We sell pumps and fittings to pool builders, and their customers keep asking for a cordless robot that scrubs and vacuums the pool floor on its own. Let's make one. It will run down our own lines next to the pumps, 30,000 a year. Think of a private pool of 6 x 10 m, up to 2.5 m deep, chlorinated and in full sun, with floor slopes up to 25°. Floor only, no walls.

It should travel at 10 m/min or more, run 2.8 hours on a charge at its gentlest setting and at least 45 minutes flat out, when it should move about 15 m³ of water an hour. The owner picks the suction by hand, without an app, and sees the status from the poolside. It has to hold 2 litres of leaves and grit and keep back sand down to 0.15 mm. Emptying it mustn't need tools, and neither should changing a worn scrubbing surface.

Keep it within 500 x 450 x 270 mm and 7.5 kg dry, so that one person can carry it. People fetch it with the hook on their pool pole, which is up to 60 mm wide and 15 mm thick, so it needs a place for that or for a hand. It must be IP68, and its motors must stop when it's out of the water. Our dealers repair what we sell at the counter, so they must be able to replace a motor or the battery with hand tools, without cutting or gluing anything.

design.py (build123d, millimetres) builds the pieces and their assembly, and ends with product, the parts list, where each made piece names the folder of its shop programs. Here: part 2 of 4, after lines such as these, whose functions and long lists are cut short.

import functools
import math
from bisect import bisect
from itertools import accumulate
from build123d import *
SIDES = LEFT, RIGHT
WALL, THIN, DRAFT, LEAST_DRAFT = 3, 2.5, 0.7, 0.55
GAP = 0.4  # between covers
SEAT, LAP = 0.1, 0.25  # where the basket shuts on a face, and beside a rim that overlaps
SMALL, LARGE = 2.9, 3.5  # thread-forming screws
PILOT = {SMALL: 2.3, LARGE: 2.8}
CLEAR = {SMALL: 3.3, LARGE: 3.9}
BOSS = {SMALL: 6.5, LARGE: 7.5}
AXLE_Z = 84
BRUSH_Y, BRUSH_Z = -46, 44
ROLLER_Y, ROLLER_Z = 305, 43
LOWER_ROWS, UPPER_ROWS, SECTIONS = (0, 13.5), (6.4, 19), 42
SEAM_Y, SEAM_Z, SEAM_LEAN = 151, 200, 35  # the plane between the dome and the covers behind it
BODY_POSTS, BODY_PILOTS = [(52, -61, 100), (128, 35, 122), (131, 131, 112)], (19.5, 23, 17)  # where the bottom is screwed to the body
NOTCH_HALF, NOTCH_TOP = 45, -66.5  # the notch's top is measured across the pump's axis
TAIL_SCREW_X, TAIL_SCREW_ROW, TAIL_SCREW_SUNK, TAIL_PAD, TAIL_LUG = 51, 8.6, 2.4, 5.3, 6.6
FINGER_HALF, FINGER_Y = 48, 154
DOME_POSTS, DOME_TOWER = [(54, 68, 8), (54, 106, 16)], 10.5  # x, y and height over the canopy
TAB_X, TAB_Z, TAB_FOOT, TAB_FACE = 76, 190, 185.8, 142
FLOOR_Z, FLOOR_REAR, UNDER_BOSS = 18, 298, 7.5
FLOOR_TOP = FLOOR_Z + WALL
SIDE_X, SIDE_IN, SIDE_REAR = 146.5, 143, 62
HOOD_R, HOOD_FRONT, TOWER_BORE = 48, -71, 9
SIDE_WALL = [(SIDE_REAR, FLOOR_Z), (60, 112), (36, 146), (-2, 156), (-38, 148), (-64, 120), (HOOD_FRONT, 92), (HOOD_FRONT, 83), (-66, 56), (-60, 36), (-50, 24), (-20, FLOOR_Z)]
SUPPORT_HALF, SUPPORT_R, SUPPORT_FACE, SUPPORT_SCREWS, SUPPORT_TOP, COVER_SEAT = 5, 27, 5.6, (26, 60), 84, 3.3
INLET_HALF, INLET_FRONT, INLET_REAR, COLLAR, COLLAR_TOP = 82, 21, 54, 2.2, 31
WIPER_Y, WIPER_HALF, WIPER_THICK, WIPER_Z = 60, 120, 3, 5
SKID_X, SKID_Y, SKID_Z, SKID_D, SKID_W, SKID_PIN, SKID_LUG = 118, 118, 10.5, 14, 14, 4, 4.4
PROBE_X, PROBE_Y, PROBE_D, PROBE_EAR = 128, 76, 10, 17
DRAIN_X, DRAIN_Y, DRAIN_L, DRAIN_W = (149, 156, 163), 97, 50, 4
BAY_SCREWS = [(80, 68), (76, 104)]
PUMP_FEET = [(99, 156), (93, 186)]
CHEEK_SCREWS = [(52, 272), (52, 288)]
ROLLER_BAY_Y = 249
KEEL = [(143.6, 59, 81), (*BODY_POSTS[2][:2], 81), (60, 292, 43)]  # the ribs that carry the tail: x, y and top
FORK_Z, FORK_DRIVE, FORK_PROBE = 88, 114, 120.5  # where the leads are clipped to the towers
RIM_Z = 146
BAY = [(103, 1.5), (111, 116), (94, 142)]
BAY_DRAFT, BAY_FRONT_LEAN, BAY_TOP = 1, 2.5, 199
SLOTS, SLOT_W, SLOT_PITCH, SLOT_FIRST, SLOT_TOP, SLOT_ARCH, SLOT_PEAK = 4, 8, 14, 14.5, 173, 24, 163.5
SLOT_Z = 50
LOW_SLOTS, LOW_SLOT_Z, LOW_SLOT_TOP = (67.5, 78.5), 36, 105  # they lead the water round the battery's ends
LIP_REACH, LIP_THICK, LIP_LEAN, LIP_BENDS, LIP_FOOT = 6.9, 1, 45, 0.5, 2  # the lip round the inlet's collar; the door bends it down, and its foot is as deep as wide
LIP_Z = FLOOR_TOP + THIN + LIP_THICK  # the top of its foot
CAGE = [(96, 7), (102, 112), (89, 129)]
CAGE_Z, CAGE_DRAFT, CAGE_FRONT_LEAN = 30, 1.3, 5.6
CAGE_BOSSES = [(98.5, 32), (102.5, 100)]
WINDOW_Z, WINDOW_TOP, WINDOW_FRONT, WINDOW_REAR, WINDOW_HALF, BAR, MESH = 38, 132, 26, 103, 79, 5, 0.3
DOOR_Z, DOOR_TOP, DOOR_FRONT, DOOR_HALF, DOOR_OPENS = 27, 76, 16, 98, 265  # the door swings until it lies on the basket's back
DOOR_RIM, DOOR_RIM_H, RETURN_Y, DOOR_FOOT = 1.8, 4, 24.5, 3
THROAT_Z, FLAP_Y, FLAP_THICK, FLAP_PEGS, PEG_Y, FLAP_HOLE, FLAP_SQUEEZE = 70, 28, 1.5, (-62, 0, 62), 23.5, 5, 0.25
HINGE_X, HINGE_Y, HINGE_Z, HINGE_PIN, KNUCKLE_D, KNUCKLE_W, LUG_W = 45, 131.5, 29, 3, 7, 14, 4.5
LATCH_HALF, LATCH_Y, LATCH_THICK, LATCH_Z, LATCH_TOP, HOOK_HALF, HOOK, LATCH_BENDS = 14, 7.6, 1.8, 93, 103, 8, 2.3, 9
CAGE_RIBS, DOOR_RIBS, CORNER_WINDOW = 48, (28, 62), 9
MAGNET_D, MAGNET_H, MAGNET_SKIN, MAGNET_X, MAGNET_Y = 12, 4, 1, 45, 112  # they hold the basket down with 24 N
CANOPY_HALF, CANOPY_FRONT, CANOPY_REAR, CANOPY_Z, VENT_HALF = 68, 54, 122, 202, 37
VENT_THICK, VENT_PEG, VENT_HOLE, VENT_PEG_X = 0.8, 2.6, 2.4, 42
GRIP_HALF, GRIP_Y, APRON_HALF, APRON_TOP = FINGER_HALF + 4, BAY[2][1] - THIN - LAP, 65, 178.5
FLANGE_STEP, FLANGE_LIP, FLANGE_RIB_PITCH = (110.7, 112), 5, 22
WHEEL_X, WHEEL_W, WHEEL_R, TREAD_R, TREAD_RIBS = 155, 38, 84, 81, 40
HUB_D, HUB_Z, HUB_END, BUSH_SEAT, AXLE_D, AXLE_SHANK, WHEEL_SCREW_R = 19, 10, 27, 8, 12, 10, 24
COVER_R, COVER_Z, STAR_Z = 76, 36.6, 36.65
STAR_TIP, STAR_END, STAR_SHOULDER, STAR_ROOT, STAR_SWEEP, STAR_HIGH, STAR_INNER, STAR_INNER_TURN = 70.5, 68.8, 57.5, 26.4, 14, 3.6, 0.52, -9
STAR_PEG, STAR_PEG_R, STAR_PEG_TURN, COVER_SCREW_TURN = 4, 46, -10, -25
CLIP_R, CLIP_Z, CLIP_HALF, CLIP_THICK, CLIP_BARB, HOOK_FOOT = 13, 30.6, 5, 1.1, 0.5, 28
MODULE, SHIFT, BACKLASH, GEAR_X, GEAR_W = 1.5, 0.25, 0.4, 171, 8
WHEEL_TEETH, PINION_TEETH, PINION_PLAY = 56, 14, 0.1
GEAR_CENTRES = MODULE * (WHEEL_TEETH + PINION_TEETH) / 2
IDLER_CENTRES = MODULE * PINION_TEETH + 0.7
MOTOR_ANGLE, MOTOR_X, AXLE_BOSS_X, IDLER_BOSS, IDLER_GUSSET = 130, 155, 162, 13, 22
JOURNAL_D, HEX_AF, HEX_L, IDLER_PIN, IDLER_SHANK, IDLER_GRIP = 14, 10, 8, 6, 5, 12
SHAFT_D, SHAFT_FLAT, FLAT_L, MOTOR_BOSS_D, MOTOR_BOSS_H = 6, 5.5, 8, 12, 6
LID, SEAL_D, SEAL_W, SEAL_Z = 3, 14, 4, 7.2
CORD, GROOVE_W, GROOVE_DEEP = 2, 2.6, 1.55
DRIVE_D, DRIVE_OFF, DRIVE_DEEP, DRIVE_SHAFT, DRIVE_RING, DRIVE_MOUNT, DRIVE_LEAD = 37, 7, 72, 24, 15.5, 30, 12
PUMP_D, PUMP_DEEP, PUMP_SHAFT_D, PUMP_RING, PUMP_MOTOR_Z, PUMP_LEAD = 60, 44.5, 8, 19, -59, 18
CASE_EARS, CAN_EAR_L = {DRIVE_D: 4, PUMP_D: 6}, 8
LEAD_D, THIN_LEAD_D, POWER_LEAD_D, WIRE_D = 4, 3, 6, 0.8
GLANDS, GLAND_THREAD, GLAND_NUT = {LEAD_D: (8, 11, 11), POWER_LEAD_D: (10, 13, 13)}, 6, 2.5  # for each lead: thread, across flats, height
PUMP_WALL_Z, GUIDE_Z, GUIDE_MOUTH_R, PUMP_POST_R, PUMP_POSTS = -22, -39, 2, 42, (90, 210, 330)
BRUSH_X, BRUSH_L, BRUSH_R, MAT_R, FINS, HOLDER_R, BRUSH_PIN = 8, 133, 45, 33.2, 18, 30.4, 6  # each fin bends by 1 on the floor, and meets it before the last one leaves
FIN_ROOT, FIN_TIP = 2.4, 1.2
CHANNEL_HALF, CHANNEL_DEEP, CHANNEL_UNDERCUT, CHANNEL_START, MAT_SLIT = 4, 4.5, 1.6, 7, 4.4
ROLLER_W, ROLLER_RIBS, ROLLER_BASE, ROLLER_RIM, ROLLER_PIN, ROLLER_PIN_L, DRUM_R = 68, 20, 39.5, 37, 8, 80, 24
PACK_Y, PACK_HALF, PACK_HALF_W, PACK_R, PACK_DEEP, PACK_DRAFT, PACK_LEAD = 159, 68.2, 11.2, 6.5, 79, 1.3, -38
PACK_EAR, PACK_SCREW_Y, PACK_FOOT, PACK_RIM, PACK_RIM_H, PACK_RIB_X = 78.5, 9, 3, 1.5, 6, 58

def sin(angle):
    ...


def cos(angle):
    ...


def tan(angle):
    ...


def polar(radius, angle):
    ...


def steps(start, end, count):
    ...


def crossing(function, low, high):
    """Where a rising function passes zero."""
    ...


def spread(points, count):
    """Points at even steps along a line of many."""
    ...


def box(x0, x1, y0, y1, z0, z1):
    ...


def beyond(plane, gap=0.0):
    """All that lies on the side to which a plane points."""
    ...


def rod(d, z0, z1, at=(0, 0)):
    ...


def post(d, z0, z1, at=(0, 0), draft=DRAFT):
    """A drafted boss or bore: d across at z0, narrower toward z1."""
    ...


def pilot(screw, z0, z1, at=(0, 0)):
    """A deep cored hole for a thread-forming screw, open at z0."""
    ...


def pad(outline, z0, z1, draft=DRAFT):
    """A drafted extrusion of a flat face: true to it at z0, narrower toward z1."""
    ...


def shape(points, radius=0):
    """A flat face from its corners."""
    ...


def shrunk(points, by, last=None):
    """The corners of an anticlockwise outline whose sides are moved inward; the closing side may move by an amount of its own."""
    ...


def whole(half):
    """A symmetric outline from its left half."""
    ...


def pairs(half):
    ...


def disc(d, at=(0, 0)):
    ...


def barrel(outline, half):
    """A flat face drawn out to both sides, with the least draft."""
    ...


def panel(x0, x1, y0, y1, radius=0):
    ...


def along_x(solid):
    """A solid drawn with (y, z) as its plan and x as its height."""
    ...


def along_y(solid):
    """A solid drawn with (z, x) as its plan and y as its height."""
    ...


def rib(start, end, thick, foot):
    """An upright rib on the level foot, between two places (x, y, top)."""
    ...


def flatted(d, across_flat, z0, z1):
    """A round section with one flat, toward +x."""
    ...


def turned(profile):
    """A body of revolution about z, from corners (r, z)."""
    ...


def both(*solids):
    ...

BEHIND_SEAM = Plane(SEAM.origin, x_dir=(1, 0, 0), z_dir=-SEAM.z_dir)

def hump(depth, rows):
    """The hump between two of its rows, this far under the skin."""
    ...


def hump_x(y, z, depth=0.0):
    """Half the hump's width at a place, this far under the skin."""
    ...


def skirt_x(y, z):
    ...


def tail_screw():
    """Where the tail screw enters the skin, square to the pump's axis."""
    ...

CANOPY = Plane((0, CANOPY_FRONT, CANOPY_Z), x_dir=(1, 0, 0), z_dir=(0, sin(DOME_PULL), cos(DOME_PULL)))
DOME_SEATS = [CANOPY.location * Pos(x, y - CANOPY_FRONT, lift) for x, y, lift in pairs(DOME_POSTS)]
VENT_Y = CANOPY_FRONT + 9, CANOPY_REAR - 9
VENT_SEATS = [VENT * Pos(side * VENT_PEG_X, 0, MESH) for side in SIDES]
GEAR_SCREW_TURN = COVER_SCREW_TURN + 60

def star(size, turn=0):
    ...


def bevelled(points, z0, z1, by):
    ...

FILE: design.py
def make_wheel_trim():
    top = COVER_Z + STAR_HIGH
    with BuildPart() as trim:
        add(bevelled(star(1), STAR_Z, top, 1.3))
        add(bevelled(star(STAR_INNER, STAR_INNER_TURN), top, top + 1.6, 1.1))
        coring = bevelled(star(STAR_INNER, STAR_INNER_TURN), COVER_Z, COVER_Z + 1.8, 1.1)
        add(coring.cut(post(2 * CLIP_R + 3, COVER_Z, top, draft=-DRAFT)), mode=Mode.SUBTRACT)
        add(post(2 * STAR_END, STAR_Z, top + 2), mode=Mode.INTERSECT)
        add(post(2 * CLIP_R - 5, STAR_Z, STAR_Z + 2), mode=Mode.SUBTRACT)
        # two hooks hold it, and let go by their ramps when it is prised off; three pegs clock it
        arm, inner, barb, catch = CLIP_R - 0.1, CLIP_R - 0.1 - CLIP_THICK, CLIP_R + CLIP_BARB, CLIP_Z - CLIP_BARB - 0.05
        hooks = turned([(inner - 0.1, STAR_Z), (inner, HOOK_FOOT), (arm - 0.3, HOOK_FOOT), (barb, catch - 0.3), (barb, catch), (arm, catch + barb - arm), (arm, STAR_Z)])
        add(hooks & pad(panel(-CLIP_HALF, CLIP_HALF, -20, 20), STAR_Z, 20))
        with PolarLocations(STAR_PEG_R, 3, STAR_PEG_TURN):
            add(post(STAR_PEG, STAR_Z, COVER_Z - 2.4, draft=2))
    return trim.part


AXLE_COLLAR = WHEEL_X + HUB_Z - 1.2 - AXLE_BOSS_X
AXLE_END, AXLE_FOOT = WHEEL_X + HUB_END + 1.3 - AXLE_BOSS_X, SIDE_IN + 0.6 - AXLE_BOSS_X
AXLE_COLLAR_D, AXLE_THREAD, AXLE_DRILL = 18, 11, 15


def make_stub_axle():
    """Its knurled shank is pressed through the boss, and the inner washer is screwed hard onto its end."""
    with BuildPart() as axle:
        with BuildSketch(Plane.XZ):
            Polygon((0, AXLE_FOOT), (AXLE_SHANK / 2 - 0.5, AXLE_FOOT), (AXLE_SHANK / 2, AXLE_FOOT + 0.5), (AXLE_SHANK / 2, 0),
                    (AXLE_COLLAR_D / 2, 0), (AXLE_COLLAR_D / 2, AXLE_COLLAR), (AXLE_D / 2 - 0.04, AXLE_COLLAR), (AXLE_D / 2 - 0.04, AXLE_END - 0.5),
                    (AXLE_D / 2 - 0.54, AXLE_END), (0, AXLE_END), align=None)
        revolve(axis=Axis.Z)
        for end, way in ((AXLE_FOOT, 1), (AXLE_END, -1)):  # M5 in both ends
            depths = [(0, 0), (2.5, 0), (2.5, AXLE_THREAD), (2.1, AXLE_THREAD), (2.1, AXLE_DRILL), (0, AXLE_DRILL + 2.1 / tan(59))]
            add(turned([(r, end + way * z) for r, z in depths]), mode=Mode.SUBTRACT)
    return axle.part


# ---------------------------------------------------------------- gear train

def teeth(count, shift):
    """The outline of an involute spur gear of 20 degrees, with a tooth on +x."""
    pitch = MODULE * count / 2
    base, tip, root = pitch * cos(20), pitch + MODULE * (0.95 + shift), pitch - MODULE * (1.25 - shift)
    involute = lambda r: math.degrees(math.tan(a := math.acos(base / r)) - a)
    half = math.degrees((math.pi / 2 + 2 * shift * tan(20) - BACKLASH / 2 / MODULE) / count) + involute(pitch)
    flank = [(r, half - involute(r)) for r in steps(max(base, root), tip, 4)]
    edges = []
    for k in range(count):
        at = lambda r, a: polar(r, a + 360 * k / count)
        foot = flank[0][1]
        for way in (-1, 1):
            edges.append(Edge.make_spline([Vector(at(r, way * a)) for r, a in flank]))
            edges += [Edge.make_line(at(root, way * foot), at(base, way * foot))] if root < base else []
        edges.append(Edge.make_three_point_arc(at(tip, -flank[-1][1]), at(tip, 0), at(tip, flank[-1][1])))
        edges.append(Edge.make_three_point_arc(at(root, foot), at(root, 180 / count), at(root, 360 / count - foot)))
    return Face(Wire(edges))


def make_wheel_gear():
    rim = MODULE * (WHEEL_TEETH / 2 - 1.25 - SHIFT) - 3
    with BuildPart() as gear:
        extrude(teeth(WHEEL_TEETH, -SHIFT), GEAR_W, dir=(0, 0, 1))
        add(post(2 * rim, 0, GEAR_W - LID, draft=2), mode=Mode.SUBTRACT)
        add(rod(HUB_D + 0.7, 0, GEAR_W), mode=Mode.SUBTRACT)
        with PolarLocations(WHEEL_SCREW_R, 6, GEAR_SCREW_TURN):  # three for its own screws, three for the tips of the cover's
            add(rod(CLEAR[SMALL], 0, GEAR_W), mode=Mode.SUBTRACT)
    return gear.part


def d_section(play, z0, z1):
    """The motor shaft where it has its flat."""
    return flatted(SHAFT_D + play, SHAFT_FLAT + play, z0, z1)


def make_pinion():
    """Sintered steel: its flat takes the motor's stall torque."""
    with BuildPart() as gear:
        extrude(teeth(PINION_TEETH, SHIFT), GEAR_W, dir=(0, 0, 1))
        add(d_section(PINION_PLAY, 0, GEAR_W), mode=Mode.SUBTRACT)
    return gear.part


def make_idler():
    with BuildPart() as gear:
        extrude(teeth(PINION_TEETH, SHIFT), GEAR_W, dir=(0, 0, 1))
        add([turned([(5.2, GEAR_W), (5.35, WALL), (7.05, WALL), (7.2, GEAR_W)]), rod(IDLER_PIN + 0.25, 0, GEAR_W)], mode=Mode.SUBTRACT)
    return gear.part


IDLER_PROFILE = [(0, -IDLER_GRIP), (IDLER_SHANK / 2 - 0.4, -IDLER_GRIP), (IDLER_SHANK / 2, 0.8 - IDLER_GRIP), (IDLER_SHANK / 2, 0), (IDLER_PIN / 2, 0),
                 (IDLER_PIN / 2, GEAR_W + 0.7), (4.5, GEAR_W + 0.7), (4.5, GEAR_W + 2.2), (0, GEAR_W + 2.2)]
GEAR_BOSS_X = GEAR_X - 0.4


def make_idler_pin():
    with BuildPart() as pin:
        with BuildSketch(Plane.XZ):
            Polygon(*IDLER_PROFILE, align=None)
        revolve(axis=Axis.Z)
    return pin.part


def hexagon(across_flats):
    return shape([polar(across_flats / 2 / cos(30), 60 * k) for k in range(6)])


def make_brush_gear():
    shoulder_z = SIDE_IN - GEAR_X
    with BuildPart() as gear:
        extrude(teeth(PINION_TEETH, SHIFT), GEAR_W, dir=(0, 0, 1))
        add(post(JOURNAL_D, 0, shoulder_z, draft=LEAST_DRAFT))
        add(pad(hexagon(HEX_AF), shoulder_z, shoulder_z - HEX_L))
        add([post(12.5, GEAR_W, WALL), post(8.4, WALL, shoulder_z + WALL), post(CLEAR[LARGE] + 0.1, shoulder_z - HEX_L, shoulder_z + WALL)], mode=Mode.SUBTRACT)
    return gear.part


# ---------------------------------------------------------------- brushes

def brush_channel(wider=0.0, start=CHANNEL_START):
    """The dovetail along the holder, into which both edges of the mat are hooked."""
    floor, mouth, half = HOLDER_R - CHANNEL_DEEP - wider, HOLDER_R + 3, CHANNEL_HALF + wider
    way = Vector(-tan(LEAST_DRAFT), 1.4 * tan(LEAST_DRAFT), 1)
    section = shape([(floor, -2), (mouth, -2), (mouth, half - 3 * CHANNEL_UNDERCUT / CHANNEL_DEEP), (floor, half + CHANNEL_UNDERCUT)])
    side = Solid.extrude(section.moved(Pos(way * start)), way * (BRUSH_L - start))
    return side.fuse(side.mirror(Plane.XZ)).clean().rotate(Axis.Z, 180 / FINS)


def make_brush_holder():
    socket = SIDE_IN - HEX_L - BRUSH_X
    with BuildPart() as holder:
        add(post(2 * HOLDER_R, 0, BRUSH_L, draft=LEAST_DRAFT))
        add(post(2 * (HOLDER_R - WALL), 0, BRUSH_L - WALL, draft=LEAST_DRAFT).cut(brush_channel(THIN, CHANNEL_START - THIN)), mode=Mode.SUBTRACT)
        add(brush_channel(), mode=Mode.SUBTRACT)
        add([post(17, BRUSH_L - WALL, socket - WALL), post(17, BRUSH_L, SIDE_IN - BRUSH_X - 0.4), post(BOSS[LARGE], socket - WALL, socket - 12)])
        add([pad(hexagon(HEX_AF + 0.2), socket + HEX_L, socket), pilot(LARGE, socket, socket - 12)], mode=Mode.SUBTRACT)
        with PolarLocations(18, 3, 60 + 180 / FINS):  # drains
            add(rod(8, BRUSH_L - WALL, BRUSH_L), mode=Mode.SUBTRACT)
    return holder.part


def make_brush_cap():
    bore = HOLDER_R - WALL
    with BuildPart() as cap:
        with BuildSketch(Plane.XZ):
            Polygon((4, -1.6), (MAT_R - 0.6, -1.6), (MAT_R - 0.6, 0), (bore - 0.05, 0), (bore - 0.15, 4), (bore - 1.6, 4), (bore - 1.7, 0.6),
                    (6.3, 0.6), (6.2, 4), (4, 4), align=None)
        revolve(axis=Axis.Z)
        with PolarLocations(18, 3, 60):  # drains
            add(rod(8, -2, 1), mode=Mode.SUBTRACT)
    return cap.part


def mat_bore():
    return post(2 * HOLDER_R - 0.6, 0, BRUSH_L, draft=LEAST_DRAFT)


def make_brush_mat():
    """It is wrapped round the holder, and comes off in place."""
    with BuildPart() as mat:
        add(post(2 * MAT_R, 0, BRUSH_L, draft=LEAST_DRAFT))
        with PolarLocations(0, FINS):
            add(pad(shape([(MAT_R - 2, -FIN_ROOT / 2), (BRUSH_R, -FIN_TIP / 2), (BRUSH_R, FIN_TIP / 2), (MAT_R - 2, FIN_ROOT / 2)]), 0, BRUSH_L, 0))
        add(mat_bore().cut(brush_channel(0, CHANNEL_START + 1)), mode=Mode.SUBTRACT)
        add(box(0, BRUSH_R, -MAT_SLIT / 2, MAT_SLIT / 2, 0, BRUSH_L).rotate(Axis.Z, 180 / FINS), mode=Mode.SUBTRACT)
    return mat.part


SPLIT_Y = BRUSH_Y - 0.2  # the cover's back; its screws draw it onto the pin


def support_outline():
    """The brush cover as seen from the side."""
    front = BRUSH_Y - SUPPORT_R
    nose_arc = Edge.make_three_point_arc((SPLIT_Y, BRUSH_Z - SUPPORT_R), (front, BRUSH_Z), (BRUSH_Y - 14, BRUSH_Z + 23))
    return Face(Wire([nose_arc, *Wire.make_polygon([nose_arc @ 1, (BRUSH_Y - 13, SUPPORT_TOP), (SPLIT_Y, SUPPORT_TOP + 1), nose_arc @ 0], close=False).edges()]))


def make_brush_cover():
    (low, high), seat = SUPPORT_SCREWS, SPLIT_Y - COVER_SEAT
    with BuildPart() as cover:
        add(along_x(pad(support_outline(), -SUPPORT_HALF, SUPPORT_HALF, 0)))
        add(along_y(pad(panel(0, 120, -SUPPORT_HALF, SUPPORT_HALF), SPLIT_Y, SPLIT_Y - 30)), mode=Mode.INTERSECT)
        inside = along_x(pad(support_outline(), -SUPPORT_HALF, SUPPORT_HALF, 0)).moved(Pos(0, 3.5))
        for z0, z1 in ((low + 5, high - 5), (high + 5, SUPPORT_TOP - 2)):
            add(along_y(pad(panel(z0, z1, THIN - SUPPORT_HALF, SUPPORT_HALF - THIN), SPLIT_Y, SPLIT_Y - 30)) & inside, mode=Mode.SUBTRACT)
        add(along_x(rod(BRUSH_PIN, -10, 10, (BRUSH_Y, BRUSH_Z))), mode=Mode.SUBTRACT)
        for z in SUPPORT_SCREWS:
            add([along_y(post(6.2, seat, SPLIT_Y - 30, (z, 0), -DRAFT)), along_y(rod(CLEAR[SMALL], seat, SPLIT_Y, (z, 0)))], mode=Mode.SUBTRACT)
    return cover.part


# ---------------------------------------------------------------- rear roller and bottom rollers

def make_roller_hub():
    half, lean = ROLLER_W / 2, ROLLER_W / 2 * tan(LEAST_DRAFT)
    with BuildPart() as hub:
        with BuildSketch(Plane.XZ):
            Polygon((4.4, 0), (ROLLER_RIM, 0), (ROLLER_RIM - lean, half), (ROLLER_RIM - 3 + lean, half), (ROLLER_RIM - 3, 1.5), (7.8, 1.5),
                    (7.8 - lean, half), (5, half), (5, half - BUSH_SEAT), (4.75, half - BUSH_SEAT), align=None)
            mirror(about=Plane.XZ)
        revolve(axis=Axis.Z)
    return hub.part


def make_roller_tread():
    half, lean, bore = ROLLER_W / 2 - 0.6, ROLLER_W / 2 * tan(LEAST_DRAFT), ROLLER_RIM - 1.1  # stretched onto the hub by 2 to 4%
    with BuildPart() as tread:
        with PolarLocations(0, ROLLER_RIBS):
            add(barrel(shape([(ROLLER_BASE - 1, -2.4), (ROLLER_Z + 1, -1.1), (ROLLER_Z + 1, 1.1), (ROLLER_BASE - 1, 2.4)]), half))
        add(barrel(disc(2 * ROLLER_BASE), half))
        with BuildSketch(Plane.XZ):
            with BuildLine():
                crown = ThreePointArc((ROLLER_BASE + 0.6, -half), (ROLLER_Z, 0), (ROLLER_BASE + 0.6, half))
                Polyline(crown @ 1, (bore, half), (bore - lean, 0), (bore, -half), crown @ 0)
            make_face()
        revolve(axis=Axis.Z, mode=Mode.INTERSECT)
    return tread.part


CHEEK_IN, CHEEK_OUT, CHEEK_FRONT = ROLLER_W / 2 + 1.3, NOTCH_HALF - 0.6, 264


def cheek_outline(less=0.0):
    radius, foot = DRUM_R - less, FLOOR_Z - WALL - 0.3 + 1.2 * less
    drum = Edge.make_three_point_arc(*(Vector(ROLLER_Y, ROLLER_Z) + Vector(polar(radius, a)) for a in (-75, 15, 115)))
    corners = [drum @ 1, (CHEEK_FRONT + less, 48 - less), (CHEEK_FRONT + less, foot), (FLOOR_REAR - 3, foot), drum @ 0]
    return Face(Wire([drum, *Wire.make_polygon(corners, close=False).edges()]))


def roller_pin_hole():
    axle = ROLLER_Y, ROLLER_Z
    return [along_x(rod(ROLLER_PIN - 0.06, CHEEK_IN, ROLLER_PIN_L / 2 + 0.2, axle)), along_x(post(ROLLER_PIN + 0.4, CHEEK_IN, CHEEK_IN + 2.2, axle, 4))]


@functools.cache
def plain_cheek():
    axle = ROLLER_Y, ROLLER_Z
    with BuildPart() as cheek:
        add(along_x(pad(cheek_outline(), CHEEK_OUT, CHEEK_IN)))
        add(along_x(pad(cheek_outline(WALL), CHEEK_OUT, CHEEK_IN + WALL)), mode=Mode.SUBTRACT)
        add(along_x(post(ROLLER_PIN + 6, CHEEK_IN + WALL, CHEEK_OUT - 1.5, axle)))
        add(roller_pin_hole(), mode=Mode.SUBTRACT)
        add(along_x(pad(panel(CHEEK_FRONT + 1, FLOOR_REAR - 4, FLOOR_Z - WALL, FLOOR_Z), CHEEK_OUT, 57, LEAST_DRAFT)))  # foot
        for x, y in CHEEK_SCREWS:
            add(along_x(pad(panel(y - CLEAR[SMALL] / 2, y + CLEAR[SMALL] / 2, 10, 20), x - CLEAR[SMALL] / 2, 60, -1)), mode=Mode.SUBTRACT)
    return cheek.part


def make_left_cheek():
    """Its lug takes the screw in the tail cover."""
    seat = tail_screw().location * Pos(0, 0, -TAIL_PAD - 0.05)
    with BuildPart() as cheek:
        add(plain_cheek())
        lug = along_x(pad(panel(-3.4, 3.4, -TAIL_LUG, 0), CHEEK_IN + WALL - TAIL_SCREW_X, 4, LEAST_DRAFT)).moved(seat)
        add(lug)
        coring = along_x(post(3, CHEEK_IN - TAIL_SCREW_X, -4, (0, -TAIL_LUG / 2)))
        add([coring.moved(seat), rod(PILOT[SMALL], -8, 1).moved(seat), *roller_pin_hole()], mode=Mode.SUBTRACT)
    return cheek.part


def make_right_cheek():
    with BuildPart() as cheek:
        add(plain_cheek())
        mirror(about=Plane.YZ, mode=Mode.REPLACE)
    return cheek.part


def make_bottom_roller():
    half = SKID_W / 2
    with BuildPart() as roller:
        with BuildSketch(Plane.XZ):
            Polygon((SKID_PIN / 2 + 0.15, 0), (SKID_D / 2, 0), (SKID_D / 2 - 0.2, half - 0.5), (SKID_D / 2 - 1.3, half - 0.5), (SKID_D / 2 - 1.4, 1.2),
                    (3.9, 1.2), (3.8, half), (SKID_PIN / 2 + 0.15, half), align=None)
            mirror(about=Plane.XZ)
        revolve(axis=Axis.Z)
    return roller.part


def make_bottom_strip():
    with BuildPart() as strip:
        with BuildSketch():
            RectangleRounded(2 * WIPER_HALF, FLOOR_Z - WIPER_Z, 2)
        extrude(amount=WIPER_THICK)
    return strip.part


# ---------------------------------------------------------------- bottom

def about_axle(radius, angle):
    y, z = polar(radius, angle)
    return y, AXLE_Z + z


BRUSH_REACH = math.hypot(BRUSH_Y, BRUSH_Z - AXLE_Z)
BRUSH_ANGLE = math.degrees(math.atan2(BRUSH_Z - AXLE_Z, BRUSH_Y)) % 360
IDLER_ANGLE = BRUSH_ANGLE - math.degrees(math.acos((GEAR_CENTRES ** 2 + BRUSH_REACH ** 2 - IDLER_CENTRES ** 2) / (2 * GEAR_CENTRES * BRUSH_REACH)))
PINION_AT, IDLER_AT, CAN_AT = about_axle(GEAR_CENTRES, MOTOR_ANGLE), about_axle(GEAR_CENTRES, IDLER_ANGLE), about_axle(GEAR_CENTRES - DRIVE_OFF, MOTOR_ANGLE)
DRIVE_SEATS = [tuple(Vector(CAN_AT) + Vector(polar(DRIVE_MOUNT, MOTOR_ANGLE + turn)))[:2] for turn in (-90, 90)]
CAN_HOLE = DRIVE_D + 2 + 2 * WALL + GAP
FLOOR_BOSSES = [*BAY_SCREWS, *PUMP_FEET, (PACK_EAR, PACK_Y), (PROBE_X, PROBE_Y + PROBE_EAR)]


def floor_outline(less):
    """The floor, this far inside the skirts and the side trim."""
    corner = crossing(lambda y: hump_x(y, FLOOR_Z) - skirt_x(y, FLOOR_TOP), 80, 272)
    skirt = spread([(skirt_x(y, FLOOR_TOP), y) for y in steps(SIDE_REAR, corner, 60)], 10)
    trim = [Vector(hump_x(y, FLOOR_Z), y) for y in steps(corner, FLOOR_REAR, 4)[1:]]
    edge = shrunk([(0, SIDE_REAR), *(tuple(p)[:2] for p in skirt + trim), (0, FLOOR_REAR)], less)[1:-1]
    edge = [Vector(edge[0][0], SIDE_REAR), *map(Vector, edge[1:-1]), Vector(edge[-1][0] - 3, FLOOR_REAR)]
    front = [Vector(0, BRUSH_Y + HOOD_R), Vector(SIDE_X - 1, BRUSH_Y + HOOD_R), Vector(SIDE_X - 1, SIDE_REAR), edge[0]]
    rear = [edge[-1], Vector(NOTCH_HALF, FLOOR_REAR), Vector(NOTCH_HALF, ROLLER_BAY_Y), Vector(0, ROLLER_BAY_Y)]
    half = [*Wire.make_polygon(front, close=False).edges(), Edge.make_spline(edge[:11]), Edge.make_spline(edge[10:]), *Wire.make_polygon(rear, close=False).edges()]
    return Face(Wire([*half, *(e.mirror(Plane.YZ) for e in half)]))


def hood(radius, half, foot=FLOOR_Z, front=-120):
    """The room round the brushes, open to the front and to the floor."""
    at = lambda angle: Vector(BRUSH_Y, BRUSH_Z) + Vector(polar(radius, angle))
    arch = Edge.make_three_point_arc(at(1), at(60), at(125))
    corners = [at(125), (front, at(125).Y), (front, foot), (at(1).X + (at(1).Y - foot) * tan(1), foot), at(1)]
    return along_x(pad(Face(Wire([arch, *Wire.make_polygon(corners, close=False).edges()])), -half, half, 0))


def side_face(z):
    """The x of the side wall's inner face, above the hood."""
    return SIDE_IN + (z - FLOOR_Z) * tan(LEAST_DRAFT)


def side_holes(inner=SIDE_IN - 1):
    """The left wall's holes for motor case, axle, brush gear and idler pin."""
    holes = [rod(CAN_HOLE, inner, SIDE_X + 1, CAN_AT), rod(AXLE_SHANK - 0.06, inner, AXLE_BOSS_X, (0, AXLE_Z)),
             post(JOURNAL_D + 0.4, GEAR_X, inner, (BRUSH_Y, BRUSH_Z), LEAST_DRAFT), rod(IDLER_SHANK - 0.06, GEAR_BOSS_X - IDLER_GRIP - 1, GEAR_X, IDLER_AT),
             post(4, GEAR_BOSS_X - IDLER_GRIP, SIDE_X, IDLER_AT), *(rod(PILOT[LARGE], inner, MOTOR_X, at) for at in DRIVE_SEATS)]
    return [along_x(hole) for hole in holes]


def skid_hole():
    return along_x(rod(SKID_PIN - 0.06, SKID_X - SKID_W, SKID_X + SKID_W, (SKID_Y, SKID_Z)))

def tower(x, y, z, wall):
    """A hollow tower under one of the body's posts."""
    foot = FLOOR_Z if y > 0 else BRUSH_Z + HOOD_R - 8
    return post(TOWER_BORE + 2 * wall, z - WALL + min(wall * 2, WALL), foot, (x, y), -DRAFT)


def support_fin(less=0.0):
    """The web between the brushes."""
    outline = panel(less - SUPPORT_HALF, SUPPORT_HALF - less, BRUSH_Y + (SUPPORT_FACE if less else 0), BRUSH_Y + HOOD_R + 1)
    return pad(outline, BRUSH_Z + HOOD_R + 2 + less, FLOOR_Z + less, LEAST_DRAFT)


def support_holes():
    """The groove for the brush pin and the holes for the brush cover's screws."""
    return [along_x(rod(BRUSH_PIN, -7, 7, (BRUSH_Y, BRUSH_Z))), *(along_y(rod(PILOT[SMALL], BRUSH_Y - 1, BRUSH_Y + 7, (z, 0))) for z in SUPPORT_SCREWS)]


def keel(start, end, thick=WALL):
    return rib(start, end, thick, FLOOR_TOP)


def fork(x, y, leads):
    """A rib beside a tower, whose keyholes clip the leads: (x, diameter) of each."""
    web = keel((FORK_DRIVE - 5, y, FORK_Z + 4), (x, y, FORK_Z + 4))
    for at, d in leads:
        web = web.cut(along_y(rod(d + 0.1, y - 3, y + 3, (FORK_Z, at))), box(at - d / 2 + 0.15, at + d / 2 - 0.15, y - 3, y + 3, FORK_Z, FORK_Z + 5))
    return web


def gear_webs():
    """They box the bosses of axle, idler and brush gear together, so that the tooth forces of a jammed brush (193 N on the idler) stay among them."""
    top = GEAR_BOSS_X - 0.6
    axle, idler, brush = (0, AXLE_Z, AXLE_BOSS_X - 2), (*IDLER_AT, top), (BRUSH_Y, BRUSH_Z, top)
    gussets = [(idler, (IDLER_AT[0], IDLER_AT[1] + IDLER_GUSSET, SIDE_X + 4)), (brush, (BRUSH_Y + IDLER_GUSSET + 8, BRUSH_Z - 10, SIDE_X + 2))]
    return [rib(*ends, WALL, SIDE_X) for ends in ((idler, axle), (brush, axle), (idler, brush), *gussets)]


def inlet(wider):
    return panel(-INLET_HALF - wider, INLET_HALF + wider, INLET_FRONT - wider, INLET_REAR + wider, 2 + wider)


def make_bottom():
    roof, hood_top = hood(HOOD_R + WALL, SIDE_X - 1) & beyond(Plane.ZX, HOOD_FRONT), BRUSH_Z + HOOD_R
    with BuildPart() as bottom:
        # side walls, brush hood and floor
        wall = along_x(pad(shape(SIDE_WALL), SIDE_IN, SIDE_X, 1))
        add(both(wall.cut(along_y(pad(shape([(FLOOR_Z, 0), (170, 0), (170, side_face(170)), (FLOOR_Z, SIDE_IN)]), -90, 90, 0)))))
        add(roof & along_x(pad(shape(SIDE_WALL), -SIDE_X, SIDE_X, 0)))
        add(pad(floor_outline(WALL + 1.6), FLOOR_Z, FLOOR_TOP, 0))
        add(both(*(tower(*at, THIN) for at in BODY_POSTS)))
        # ribs carry the tail from the side walls to the cheeks' screws; forks hold the leads
        (x0, y0, _), (x1, y1, _) = KEEL[1:]
        ties = [keel((NOTCH_HALF + 1, y, FLOOR_TOP + 14), (x0 + (x1 - x0) * (y - y0) / (y1 - y0), y, FLOOR_TOP + 14), 2) for _, y in CHEEK_SCREWS]
        add(both(keel(*KEEL[:2]), keel(*KEEL[1:]), *ties))
        add(both(fork(*BODY_POSTS[1][:2], [(FORK_DRIVE, LEAD_D)]), fork(*BODY_POSTS[2][:2], [(FORK_DRIVE, LEAD_D), (FORK_PROBE, THIN_LEAD_D)])))
        hollow = hood(HOOD_R, 150, 0) & pad(panel(-SIDE_IN, SIDE_IN, -130, 20), hood_top + 1, 0, -LEAST_DRAFT)
        add(hollow.cut(support_fin(), box(-SUPPORT_HALF + 0.8, SUPPORT_HALF - 0.8, BRUSH_Y, BRUSH_Y + 3, FLOOR_Z, hood_top + 2)), mode=Mode.SUBTRACT)
        add(support_fin(THIN), mode=Mode.SUBTRACT)
        add(support_holes(), mode=Mode.SUBTRACT)
        for x, y, z in pairs(BODY_POSTS):
            add([tower(x, y, z, 0), rod(CLEAR[LARGE], z - WALL, z, (x, y))], mode=Mode.SUBTRACT)
        # bosses for axle, brush gear, idler and motor
        gusset = pad(panel(0, 20, -1, 1), SIDE_X, AXLE_BOSS_X - 6)
        bosses = [post(19, SIDE_X, AXLE_BOSS_X, (0, AXLE_Z)), *(gusset.rotate(Axis.Z, a).moved(Pos(0, AXLE_Z)) for a in (20, 290)),
                  post(21, SIDE_X, GEAR_BOSS_X, (BRUSH_Y, BRUSH_Z)), post(IDLER_BOSS, SIDE_X, GEAR_BOSS_X, IDLER_AT), *gear_webs(),
                  *(post(BOSS[LARGE] + 1, SIDE_X, MOTOR_X - LID, at) for at in DRIVE_SEATS)]
        add(both(*map(along_x, bosses)))
        add(both(*side_holes()), mode=Mode.SUBTRACT)
        # the inlet, whose collar enters the basket's throat, and the channel for the strip behind it
        add(pad(inlet(COLLAR), FLOOR_TOP, COLLAR_TOP - 1))
        add(pad(inlet(COLLAR - 0.11), COLLAR_TOP - 1, COLLAR_TOP, 35))
        add(pad(inlet(0), FLOOR_Z, COLLAR_TOP), mode=Mode.SUBTRACT)
        add(pad(panel(-WIPER_HALF - 2, WIPER_HALF + 2, WIPER_Y - 3.4, WIPER_Y + 3.4), FLOOR_Z, FLOOR_Z - 6))
        grip = WIPER_THICK / 2 - 0.1
        add(pad(panel(0.4 - WIPER_HALF, WIPER_HALF - 0.4, WIPER_Y - grip, WIPER_Y + grip), FLOOR_Z - 6, FLOOR_Z, LEAST_DRAFT), mode=Mode.SUBTRACT)
        with Locations(*[(x, WIPER_Y + way * (grip + 0.5)) for x in steps(10 - WIPER_HALF, WIPER_HALF - 10, 7) for way in SIDES]):  # ribs that bite into it
            add(post(1.6, FLOOR_Z, FLOOR_Z - 5, draft=1))
        # lugs for the bottom rollers
        for way in SIDES:
            x = SKID_X + way * (SKID_W / 2 + 0.4 + SKID_LUG / 2)
            add(both(pad(panel(x - SKID_LUG / 2, x + SKID_LUG / 2, SKID_Y - 5, SKID_Y + 5), FLOOR_Z, SKID_Z - 4.5)))
        add(both(skid_hole()), mode=Mode.SUBTRACT)
        # screw bosses, probe holes and drains
        with Locations(*pairs(FLOOR_BOSSES)):
            add(post(BOSS[SMALL], FLOOR_Z, FLOOR_Z - UNDER_BOSS))
            add(rod(PILOT[SMALL], FLOOR_Z - UNDER_BOSS + THIN, FLOOR_TOP), mode=Mode.SUBTRACT)
        with Locations(*pairs(CHEEK_SCREWS)):
            add(post(BOSS[SMALL], FLOOR_TOP, FLOOR_TOP + UNDER_BOSS))
            add(rod(PILOT[SMALL], FLOOR_Z, FLOOR_TOP + UNDER_BOSS - THIN), mode=Mode.SUBTRACT)
        with BuildSketch(Plane.XY.offset(FLOOR_Z)):
            with Locations(*pairs([(x, DRAIN_Y) for x in DRAIN_X])):
                SlotOverall(DRAIN_L, DRAIN_W, rotation=90)
            with Locations(*pairs([(PROBE_X, PROBE_Y)])):
                Circle(PROBE_D / 2 + 0.15)
        extrude(amount=WALL, mode=Mode.SUBTRACT)
    return bottom.part


# ---------------------------------------------------------------- basket bay and basket

BAY_FORM, CAGE_FORM = (BAY, BAY_DRAFT, BAY_FRONT_LEAN), (CAGE, CAGE_DRAFT, CAGE_FRONT_LEAN)


def tub_corners(form, z, depth):
    half, draft, lean = form
    return [Vector(x, y, z) for x, y in shrunk(whole(half), depth + (RIM_Z - z) * tan(draft), depth + (RIM_Z - z) * tan(lean))]


def tub(form, z0, z1, depth=0.0):
    """The bay or the cage as a solid, this far under its outside."""
    return Solid.make_loft([shape(tub_corners(form, z, depth), 5 - depth).outer_wire() for z in (z0, z1)], ruled=True)


def bay_slots():
    """Two groups under one arch, whose inner slots end on a peak, and two low slots beside each group."""
    places = [SLOT_FIRST + k * SLOT_PITCH for k in range(SLOTS)]
    half, peak = places[-1] + SLOT_W / 2 + 0.5, SLOT_FIRST + SLOT_PITCH / 2
    window = panel(SLOT_Z, SLOT_TOP, -half, half, SLOT_ARCH) - shape([(0, 0), (SLOT_PEAK, 0), (SLOT_PEAK - peak, peak), (0, peak)])
    slots = [(window & panel(0, BAY_TOP, x - SLOT_W / 2, x + SLOT_W / 2)).face() for x in places]
    slots += [panel(LOW_SLOT_Z, LOW_SLOT_TOP, x - SLOT_W / 2, x + SLOT_W / 2, 2) for x in LOW_SLOTS]
    return both(*(along_y(pad(slot, BAY[2][1] - 6, BAY[2][1] + 2, 0)) for slot in slots))


BAY_MAGNET_Z, DOOR_MAGNET_Z = DOOR_Z - GAP - MAGNET_SKIN - MAGNET_H, DOOR_Z + MAGNET_SKIN


def inlet_frame(inner, outer, z0, z1, draft=DRAFT):
    """A ring round the inlet, thickest at z0."""
    return pad(inlet(outer), z0, z1, draft).cut(pad(inlet(inner), z0, z1, -draft))


def make_bay():
    behind = beyond(BEHIND_SEAM, WALL)
    with BuildPart() as bay:
        add(tub(BAY_FORM, FLOOR_TOP, BAY_TOP) & behind.fuse(box(-150, 150, -50, 200, 0, RIM_Z)))
        # the slanted ledge on which the top cover's tabs lie
        add((behind & box(-150, 150, 50, 200, RIM_Z + 4, BAY_TOP) & hump(WALL + 1.5, LOWER_ROWS)).cut(beyond(BEHIND_SEAM, 2 * WALL)))
        add(tub(BAY_FORM, FLOOR_TOP + THIN, BAY_TOP + 1, THIN), mode=Mode.SUBTRACT)
        add([*bay_slots(), box(-150, 150, 0, BAY[0][1] + 0.12, RIM_Z - 5, RIM_Z)], mode=Mode.SUBTRACT)  # with a land for the gate
        add(both(along_y(post(BOSS[SMALL], TAB_FACE + 3, TAB_FACE + 15, (TAB_Z, TAB_X))) & beyond(BEHIND_SEAM, WALL + 1)))
        add(both(along_y(rod(PILOT[SMALL], TAB_FACE + 2, TAB_FACE + 15, (TAB_Z, TAB_X)))), mode=Mode.SUBTRACT)
        with BuildSketch(Plane.XY.offset(FLOOR_TOP)):
            add(inlet(COLLAR + LAP))
            with Locations(*pairs(BAY_SCREWS)):
                Circle(CLEAR[SMALL] / 2)
        extrude(amount=THIN, mode=Mode.SUBTRACT)
        # groove that grips the foot of the inlet's lip
        inner = LIP_REACH - LIP_FOOT
        add(inlet_frame(inner - 1.5, LIP_REACH + 1.5, FLOOR_TOP + THIN, LIP_Z))
        add(inlet_frame(inner + 0.1, LIP_REACH - 0.1, LIP_Z, LIP_Z - LIP_FOOT, LEAST_DRAFT), mode=Mode.SUBTRACT)
        with Locations(*pairs([(MAGNET_X, MAGNET_Y)])):  # pockets for the magnets, open below
            add(post(MAGNET_D + 4.5, FLOOR_TOP + THIN, DOOR_Z - GAP))
            add(post(MAGNET_D + 0.2, FLOOR_TOP, BAY_MAGNET_Z + MAGNET_H), mode=Mode.SUBTRACT)
    return bay.part


def make_inlet_lip():
    """Pressed into the bay's groove, it closes on the door's underside; it leans inward, so that the dirty water's pressure shuts it."""
    top = DOOR_Z + LIP_BENDS
    with BuildPart() as lip:
        add(inlet_frame(LIP_REACH - LIP_FOOT, LIP_REACH, LIP_Z, LIP_Z - LIP_FOOT, LEAST_DRAFT))
        add(pad(inlet(LIP_REACH), LIP_Z, top, LIP_LEAN))
        add(pad(inlet(LIP_REACH - LIP_THICK), LIP_Z, top, LIP_LEAN), mode=Mode.SUBTRACT)
    return lip.part


def canopy(depth, foot=RIM_Z):
    outline = panel(depth - CANOPY_HALF, CANOPY_HALF - depth, CANOPY_FRONT + depth, CANOPY_REAR - depth, 8 - depth)
    return pad(outline, CANOPY_Z + 2, foot, -2).cut(beyond(CANOPY, -depth))


def lattice(start, end, count):
    """The openings between bars."""
    edges = steps(start, end + BAR, count)
    return [(a, b - BAR) for a, b in zip(edges, edges[1:])]


def grip_cheek():
    """Its edge follows the bay's wall, then the seam."""
    seam_y = SEAM_Y - 0.7
    knee, far = (GRIP_Y + 0.4, SEAM_Z - (seam_y - GRIP_Y - 0.4) / tan(SEAM_LEAN)), (seam_y + (240 - SEAM_Z) * tan(SEAM_LEAN), 240)
    side = along_x(pad(shape([(GRIP_Y - 2, RIM_Z + WALL), (GRIP_Y, RIM_Z + WALL), knee, far, (GRIP_Y - 2, 240)]), 0, 70, 0))
    return side & pad(panel(FINGER_HALF - 0.6, FINGER_HALF + 2.8, 120, 200), RIM_Z + WALL, 240, LEAST_DRAFT)


BAY_BACK = Plane((0, GRIP_Y, RIM_Z), x_dir=(1, 0, 0), z_dir=(0, cos(BAY_DRAFT), -sin(BAY_DRAFT)))  # just clear of the bay's rear wall


def make_filter_bracket():
    """It is the lid of the suction room: it lies on the bay's rim, and behind, where the bay rises past it, its lip and apron follow the wall."""
    mouth = shrunk(whole(BAY), THIN + LAP)
    (x0, y0), (x1, y1) = mouth[:2]
    flange = [BAY[0], FLANGE_STEP, (x0 + (x1 - x0) * (FLANGE_STEP[1] - y0) / (y1 - y0), FLANGE_STEP[1]), *mouth[1:3]]
    with BuildPart() as bracket:
        add(pad(shape(whole(flange), 1), RIM_Z, RIM_Z + WALL, 0))
        add(canopy(0))
        add(both(pad(panel(GRIP_HALF - 9, GRIP_HALF - 6.8, CANOPY_REAR - 4, GRIP_Y - 1), RIM_Z + WALL, 186, LEAST_DRAFT)))  # stays of the wall behind it
        for seat in DOME_SEATS:  # hollow towers under the dome's bosses
            x, y, z = seat.position + Vector(0, -1.6, 2)
            add(post(DOME_TOWER + 2 * THIN, z, 185, (x, y), -DRAFT).cut(beyond(Plane(seat))))
            add(post(DOME_TOWER, z, 185, (x, y), -DRAFT).cut(beyond(Plane(seat), -WALL)), mode=Mode.SUBTRACT)
            add(rod(CLEAR[SMALL] + 0.5, -3, 3).moved(Pos((seat * Pos(0, 0, -WALL / 2)).position)), mode=Mode.SUBTRACT)
        add(canopy(WALL, RIM_Z - 1), mode=Mode.SUBTRACT)
        # a wall and two cheeks shut the finger notch off from the suction; air leaves over their top
        grip = pad(panel(-GRIP_HALF, GRIP_HALF, GRIP_Y - 3.6, GRIP_Y - 0.2), RIM_Z + WALL, 240, LEAST_DRAFT).fuse(*both(grip_cheek()))
        add(grip.cut(beyond(Plane.XY, 200)).fuse(grip & hump(WALL + 1.2, UPPER_ROWS) & beyond(Plane.XY, 200)))
        add(pad(panel(-APRON_HALF, APRON_HALF, GRIP_Y - THIN, GRIP_Y + 2), RIM_Z, APRON_TOP, LEAST_DRAFT).cut(beyond(BAY_BACK)))  # over the slots' upper ends
        add([rod(VENT_PEG, -1.5, 2.4).moved(Pos(seat.position)) for seat in VENT_SEATS])
        with BuildSketch(Plane.XY.offset(CANOPY_Z + 2)):
            add([panel(*x, *y) for x in lattice(-VENT_HALF, VENT_HALF, 3) for y in lattice(*VENT_Y, 2)])
        extrude(amount=-20, mode=Mode.SUBTRACT)
        with Locations(*pairs(CAGE_BOSSES)):
            add(rod(CLEAR[SMALL], RIM_Z, RIM_Z + WALL), mode=Mode.SUBTRACT)
        # a ribbed lip enters the bay
        foot = RIM_Z - FLANGE_LIP
        inside = pad(shape(mouth, 2.3), RIM_Z, foot, 2)
        ribs = [pad(panel(-120, 120, y - 0.9, y + 0.9), RIM_Z, foot) for y in range(21, 115, FLANGE_RIB_PITCH)]
        ribs += [pad(panel(x - 0.9, x + 0.9, 120, 145), RIM_Z, foot) for x, in pairs([((k + 0.5) * FLANGE_RIB_PITCH,) for k in range(4)])]
        room = [pad(shape(shrunk(whole(CAGE), -GAP), 5), RIM_Z, foot, -DRAFT), *(post(BOSS[SMALL] + 2, RIM_Z, foot, at, -DRAFT) for at in pairs(CAGE_BOSSES))]
        pockets = pad(shape(shrunk(mouth, 1.8), 0.5), RIM_Z, foot, -DRAFT).cut(*ribs)
        add(inside.cut(pockets, *room))
    return bracket.part


def make_vent_flap():
    """It lets the air out of the basket as the robot sinks; the suction shuts it on the top mesh."""
    with BuildPart() as flap:
        with BuildSketch():
            RectangleRounded(2 * VENT_PEG_X + 7, VENT_Y[1] - VENT_Y[0] + 2 * BAR, 2)
            with Locations(*pairs([(VENT_PEG_X, 0)])):
                Circle(VENT_HOLE / 2, mode=Mode.SUBTRACT)
        extrude(amount=VENT_THICK)
    return flap.part


def cage_front(z):
    return CAGE[0][1] + (RIM_Z - z) * tan(CAGE_FRONT_LEAN)


def side_windows():
    return [along_x(pad(panel(*y, *z), 85, 110, 0)) for y in lattice(WINDOW_FRONT, WINDOW_REAR, 2) for z in lattice(WINDOW_Z, WINDOW_TOP, 4)]


def rear_windows():
    return [box(*x, 120, 140, *z) for x in lattice(-WINDOW_HALF, WINDOW_HALF, 4) for z in lattice(WINDOW_Z, WINDOW_TOP, 3)]


def corner_windows():
    """They are drawn to the side, like the side windows."""
    half = (WINDOW_TOP - WINDOW_Z) / 2
    faces = [panel(-CORNER_WINDOW / 2, CORNER_WINDOW / 2, *z).moved(Pos(-1, 0) * cage_wall(1)) for z in lattice(-half, half, 4)]
    return [Solid.extrude(face, (10, 0, 0)) for face in faces]


def hinge_hole(d):
    return along_x(rod(d, HINGE_X - 13, HINGE_X + 13, (HINGE_Y, HINGE_Z)))


def door_cutter():
    """The door's front wall takes the place of the cage's."""
    rear = DOOR_FRONT + THIN + SEAT + (DOOR_TOP - CAGE_Z + 1) * tan(LEAST_DRAFT)
    outline = whole([(110, 0), (110, rear), (90, rear), (87, rear + 4)])
    return pad(shape(outline), CAGE_Z - 1, DOOR_TOP + SEAT, LEAST_DRAFT)


def make_cage():
    tip = LATCH_Y + LATCH_THICK + 0.3
    with BuildPart() as cage:
        add(tub(CAGE_FORM, CAGE_Z, RIM_Z))
        with Locations(*pairs(CAGE_BOSSES)):
            add(post(BOSS[SMALL], RIM_Z, RIM_Z - 9))
            add(rod(PILOT[SMALL], RIM_Z - 9, RIM_Z), mode=Mode.SUBTRACT)
        add(along_x(pad(shape([(tip, LATCH_Z), (tip, LATCH_Z - 0.8), (cage_front(LATCH_Z - 7) + 0.5, LATCH_Z - 7), (cage_front(LATCH_Z) + 1, LATCH_Z)]), -HOOK_HALF, HOOK_HALF, 0)))
        for x, foot in ((-CAGE_RIBS, DOOR_TOP + 5), (0, LATCH_TOP + 2), (CAGE_RIBS, DOOR_TOP + 5)):  # ribs that run out toward the rim
            side = [(cage_front(foot) + 1, foot), (cage_front(RIM_Z - 6) + 0.2, RIM_Z - 6), (cage_front(foot) - (RIM_Z - foot) / 40, foot)]
            add(along_x(pad(shape(side), x - 1, x + 1, 0)) & pad(panel(x - 1, x + 1, 0, 20), RIM_Z, foot, LEAST_DRAFT))
        for way in SIDES:  # hinge lugs
            x = HINGE_X + way * (KNUCKLE_W / 2 + 0.3)
            add(both(along_x(rod(KNUCKLE_D, x, x + way * LUG_W, (HINGE_Y, HINGE_Z))), box(x, x + way * LUG_W, HINGE_Y - 6, HINGE_Y, CAGE_Z, HINGE_Z + KNUCKLE_D / 2)))
        add(tub(CAGE_FORM, CAGE_Z - 1, RIM_Z + 1, THIN), mode=Mode.SUBTRACT)
        add([door_cutter(), box(-150, 150, 0, CAGE[0][1] + 0.25, RIM_Z - 5, RIM_Z)], mode=Mode.SUBTRACT)  # with a land for the gate
        add([*both(*side_windows(), *corner_windows()), *rear_windows(), *both(hinge_hole(HINGE_PIN - 0.06))], mode=Mode.SUBTRACT)
    return cage.part


def cage_wall(k):
    """The inner face of a wall, counted from the left (0) round the rear to the right (4), at the middle of its windows."""
    z = (WINDOW_Z + WINDOW_TOP) / 2
    (a, b), c = tub_corners(CAGE_FORM, z, THIN)[k:k + 2], tub_corners(CAGE_FORM, z + 10, THIN)[k]
    share = 0.5 if k % 4 else ((WINDOW_FRONT + WINDOW_REAR) / 2 - a.Y) / (b.Y - a.Y)
    return Plane(a + (b - a) * share, x_dir=b - a, z_dir=(c - a).cross(b - a)).location


def mesh_panel(width, height):
    with BuildPart() as mesh:
        with BuildSketch():
            RectangleRounded(width + BAR, height + BAR, 2)
        extrude(amount=MESH)
    return mesh.part


def make_side_mesh():
    return mesh_panel(WINDOW_REAR - WINDOW_FRONT, WINDOW_TOP - WINDOW_Z)


def make_corner_mesh():
    return mesh_panel(CORNER_WINDOW, WINDOW_TOP - WINDOW_Z)


def make_rear_mesh():
    return mesh_panel(2 * WINDOW_HALF, WINDOW_TOP - WINDOW_Z)


def make_top_mesh():
    return mesh_panel(2 * VENT_HALF, VENT_Y[1] - VENT_Y[0])


THROAT = COLLAR + LAP - 0.1  # how much wider than the inlet the throat is
HOOK_Z, FLAP_BAR_Z = LATCH_Z + SEAT / 2, THROAT_Z + FLAP_THICK - FLAP_SQUEEZE


def cage_foot(depth):
    """The cage's outline at its lower edge, this far under its outside."""
    return shape([(p.X, p.Y) for p in tub_corners(CAGE_FORM, CAGE_Z, depth)], 5 - depth)


def cage_side(y, z):
    (x0, y0), (x1, y1) = CAGE[:2]
    return x0 + (x1 - x0) * (y - y0) / (y1 - y0) - (RIM_Z - z) * tan(CAGE_DRAFT)


def make_door():
    """It shuts on the cage's edge; rims, side returns and a lip overlap the joint."""
    top, lean = CAGE_Z - SEAT, (DOOR_TOP - DOOR_Z) * tan(LEAST_DRAFT)
    leaf, rim_top, rim_end = LATCH_Y + LATCH_THICK, CAGE_Z + DOOR_RIM_H, WINDOW_REAR + 4
    with BuildPart() as door:
        plate = [(p.X, max(p.Y, DOOR_FRONT + 1)) for p in tub_corners(CAGE_FORM, CAGE_Z, 0)]
        add(pad(shape(plate), DOOR_Z, top, 1))
        front = shape([(DOOR_FRONT + lean, DOOR_Z), (DOOR_FRONT + lean + THIN, DOOR_Z), (DOOR_FRONT + THIN, DOOR_TOP), (DOOR_FRONT, DOOR_TOP)])
        ends = pad(panel(-DOOR_HALF, DOOR_HALF, 0, RETURN_Y), DOOR_Z, DOOR_TOP, LEAST_DRAFT)
        add(along_x(pad(front, -DOOR_HALF, DOOR_HALF, 0)) & ends)
        back = [(DOOR_Z, cage_side(RETURN_Y, DOOR_Z) + LAP), (DOOR_Z, DOOR_HALF), (DOOR_TOP, DOOR_HALF), (DOOR_TOP, cage_side(RETURN_Y, DOOR_TOP) + LAP)]
        add(both(along_y(pad(shape(back), DOOR_FRONT + 1, RETURN_Y, 0)) & ends))
        add(both(pad(panel(DOOR_HALF - 5, DOOR_HALF - 0.5, DOOR_FRONT + 1, RETURN_Y - 0.5), DOOR_Z, DOOR_Z - DOOR_FOOT, 20)))
        inner = pad(cage_foot(THIN + LAP), top, rim_top, 2).cut(pad(cage_foot(THIN + LAP + DOOR_RIM), top, rim_top, -1))
        add(inner & pad(panel(-120, 120, RETURN_Y + 4, 140), top, rim_top))
        outer = pad(cage_foot(-LAP - DOOR_RIM), DOOR_Z, rim_top).cut(pad(cage_foot(-LAP), top, rim_top, -2), pad(cage_foot(1), DOOR_Z, top, 0))
        add(outer & pad(panel(-120, 120, RETURN_Y - 1, rim_end), DOOR_Z, rim_top))
        lip = cage_front(DOOR_TOP + 3) - LAP
        add(box(1 - DOOR_HALF, DOOR_HALF - 1, lip - DOOR_RIM, DOOR_FRONT + 1, DOOR_TOP - THIN, DOOR_TOP))
        add(both(pad(panel(LATCH_HALF + 2, DOOR_HALF - 1, lip - DOOR_RIM, lip), DOOR_TOP, DOOR_TOP + 3)))
        add(both(*(pad(panel(x - 1, x + 1, DOOR_FRONT - 1, DOOR_FRONT + 2), DOOR_TOP, DOOR_Z, LEAST_DRAFT) for x in DOOR_RIBS)))
        with Locations(*pairs([(MAGNET_X, MAGNET_Y)])):  # pockets with a bead over each magnet
            seat, magnet_top = MAGNET_D / 2 - 0.04, DOOR_MAGNET_Z + MAGNET_H
            add(post(MAGNET_D + 3.5, top, magnet_top + 1.2))
            add(turned([(0, DOOR_MAGNET_Z), (seat, DOOR_MAGNET_Z), (seat, magnet_top), (seat - 0.2, magnet_top + 0.2), (seat + 0.2, magnet_top + 1.2), (0, magnet_top + 1.2)]),
                mode=Mode.SUBTRACT)
        # throat over the inlet's collar; the flap's bar is screwed down on three spigots
        outside, under = THROAT + THIN, THROAT_Z - THIN
        add(pad(panel(-INLET_HALF - outside, INLET_HALF + outside, DOOR_FRONT + THIN / 2, INLET_REAR + outside, 1), DOOR_Z, THROAT_Z, LEAST_DRAFT))
        add([pad(inlet(THROAT), DOOR_Z, under, LEAST_DRAFT), pad(panel(-INLET_HALF - 1, INLET_HALF + 1, FLAP_Y, INLET_REAR + 1, 3), under, THROAT_Z, 0)], mode=Mode.SUBTRACT)
        with Locations(*[(x, PEG_Y) for x in FLAP_PEGS]):
            add([post(BOSS[SMALL], under, under - 4), post(FLAP_HOLE, THROAT_Z, FLAP_BAR_Z)])
            add(pilot(SMALL, FLAP_BAR_Z, under - 4), mode=Mode.SUBTRACT)
        # latch
        add([box(-LATCH_HALF, LATCH_HALF, LATCH_Y, DOOR_FRONT + 1, DOOR_TOP - THIN, DOOR_TOP),
             pad(panel(-LATCH_HALF, LATCH_HALF, LATCH_Y, leaf + 0.2), DOOR_TOP, LATCH_TOP, LEAST_DRAFT)])
        hook = [(leaf - 0.5, HOOK_Z), (leaf + HOOK, HOOK_Z), (leaf + HOOK, LATCH_Z + 1), (leaf - 0.5, LATCH_Z + 5.5)]
        add(along_x(pad(shape(hook), 0.5 - HOOK_HALF, HOOK_HALF - 0.5, 0)))
        add(box(-HOOK_HALF, HOOK_HALF, leaf + 0.2, leaf + HOOK + 0.5, DOOR_TOP - THIN, DOOR_TOP), mode=Mode.SUBTRACT)
        # knuckles
        x0, x1 = HINGE_X - KNUCKLE_W / 2, HINGE_X + KNUCKLE_W / 2
        add(both(along_x(rod(KNUCKLE_D, x0, x1, (HINGE_Y, HINGE_Z))), box(x0, x1, HINGE_Y - 6, HINGE_Y, DOOR_Z, top)))
        add(both(hinge_hole(HINGE_PIN + 0.3)), mode=Mode.SUBTRACT)
    return door.part


def make_flap():
    front, rear, half = PEG_Y - 4.6, INLET_REAR + THROAT + THIN, INLET_HALF + THROAT + THIN
    with BuildPart() as flap:
        with BuildSketch():
            add(panel(-half, half, front, rear, 2))
            with Locations(*[(x, PEG_Y) for x in FLAP_PEGS]):
                Circle(FLAP_HOLE / 2, mode=Mode.SUBTRACT)
        extrude(amount=FLAP_THICK)
    return flap.part


def make_flap_bar():
    with BuildPart() as bar:
        with BuildSketch():
            RectangleRounded(2 * (INLET_HALF + 2), 7.6, 1.5)
            with Locations(*[(x, 0) for x in FLAP_PEGS]):
                Circle(CLEAR[SMALL] / 2, mode=Mode.SUBTRACT)
        extrude(amount=THIN)
    return bar.part


# ---------------------------------------------------------------- sealed motor cases
# Each is drawn about its motor's body, with the motor's face at z = 0.

def case_sizes(motor_d):
    """The bore, the O-ring's bore and the radius of the lid's screws."""
    return motor_d + 2, motor_d + 4.5, motor_d / 2 + 10


def case_screws(motor_d):
    """The radius and angle of each of the lid's screws."""
    count = CASE_EARS[motor_d]
    return [(case_sizes(motor_d)[2], 360 * (k + 0.5) / count) for k in range(count)]


def case_flange(motor_d, mounts):
    """The outline of lid and can at their joint; mounts: (radius, angle) of the ears that hold the unit."""
    with BuildSketch() as flange:
        Circle(case_sizes(motor_d)[1] / 2 + GROOVE_W + 1.6)
        for radius, angle in case_screws(motor_d) + mounts:
            SlotCenterPoint(polar((radius + 12) / 2, angle), polar(radius, angle), BOSS[LARGE] + 0.5)
    return flange.face()


def motor_can(motor_d, deep, lead, lead_d, mounts):
    bore, ring, _ = case_sizes(motor_d)
    flange = case_flange(motor_d, mounts)
    with BuildPart() as can:
        add([pad(flange, 0, -LID, 1), post(bore + 2 * WALL, 0, -deep - WALL, draft=LEAST_DRAFT)])
        with Locations(*[polar(*at) for at in case_screws(motor_d)]):
            add(post(BOSS[SMALL], -LID, -CAN_EAR_L))
            add(rod(PILOT[SMALL], -CAN_EAR_L, 0), mode=Mode.SUBTRACT)
        add(post(bore, 0, -deep, draft=LEAST_DRAFT), mode=Mode.SUBTRACT)
        add(turned([(ring / 2, 0), (ring / 2, -GROOVE_DEEP), (ring / 2 + GROOVE_W, -GROOVE_DEEP), (ring / 2 + GROOVE_W, 0)]), mode=Mode.SUBTRACT)
        add(rod(GLANDS[lead_d][0] + 0.2, -deep, -deep - WALL, (-lead, 0)), mode=Mode.SUBTRACT)
        add([rod(CLEAR[LARGE], -LID, 0, polar(*at)) for at in mounts], mode=Mode.SUBTRACT)
    return can.part


def motor_lid(motor_d, shaft_d, shaft_x, motor_screws, mounts):
    """The motor hangs on the lid; two lip seals sit in its neck."""
    shaft, neck = (shaft_x, 0), SEAL_Z + 2 * SEAL_W
    flange = case_flange(motor_d, mounts)
    with BuildPart() as lid:
        add([pad(flange, 0, LID, 1), post(SEAL_D + 5, LID, neck, shaft)])
        add([rod(MOTOR_BOSS_D + 0.2, 0, MOTOR_BOSS_H + 0.1, shaft), rod(shaft_d + 2, 0, neck, shaft), rod(SEAL_D, SEAL_Z, neck, shaft)], mode=Mode.SUBTRACT)
        add(turned([(0, neck - 0.5), (SEAL_D / 2, neck - 0.5), (SEAL_D / 2 + 0.3, neck), (0, neck)]).moved(Pos(*shaft)), mode=Mode.SUBTRACT)
        with BuildSketch():
            with Locations(*[polar(*at) for at in case_screws(motor_d)]):
                Circle(CLEAR[SMALL] / 2)
            with Locations(*motor_screws):
                Circle(1.6)
            with Locations(*[polar(*at) for at in mounts]):
                Circle(CLEAR[LARGE] / 2)
        extrude(amount=LID, mode=Mode.SUBTRACT)
    return lid.part


DRIVE_EARS = [(DRIVE_MOUNT, 90), (DRIVE_MOUNT, 270)]
DRIVE_SCREWS = [polar(DRIVE_RING, a) for a in (90, 150, 210, 270)]
PUMP_ARMS = [(PUMP_POST_R, a - PUMP_POSTS[0]) for a in PUMP_POSTS]
PUMP_SCREWS = [polar(PUMP_RING, a) for a in (60, 180, 300)]


def make_drive_can():
    return motor_can(DRIVE_D, DRIVE_DEEP, DRIVE_LEAD, LEAD_D, DRIVE_EARS)


def make_drive_lid():
    return motor_lid(DRIVE_D, SHAFT_D, DRIVE_OFF, DRIVE_SCREWS, DRIVE_EARS)


def make_pump_can():
    return motor_can(PUMP_D, PUMP_DEEP, PUMP_LEAD, POWER_LEAD_D, [])


def make_pump_lid():
    return motor_lid(PUMP_D, PUMP_SHAFT_D, 0, PUMP_SCREWS, PUMP_ARMS)
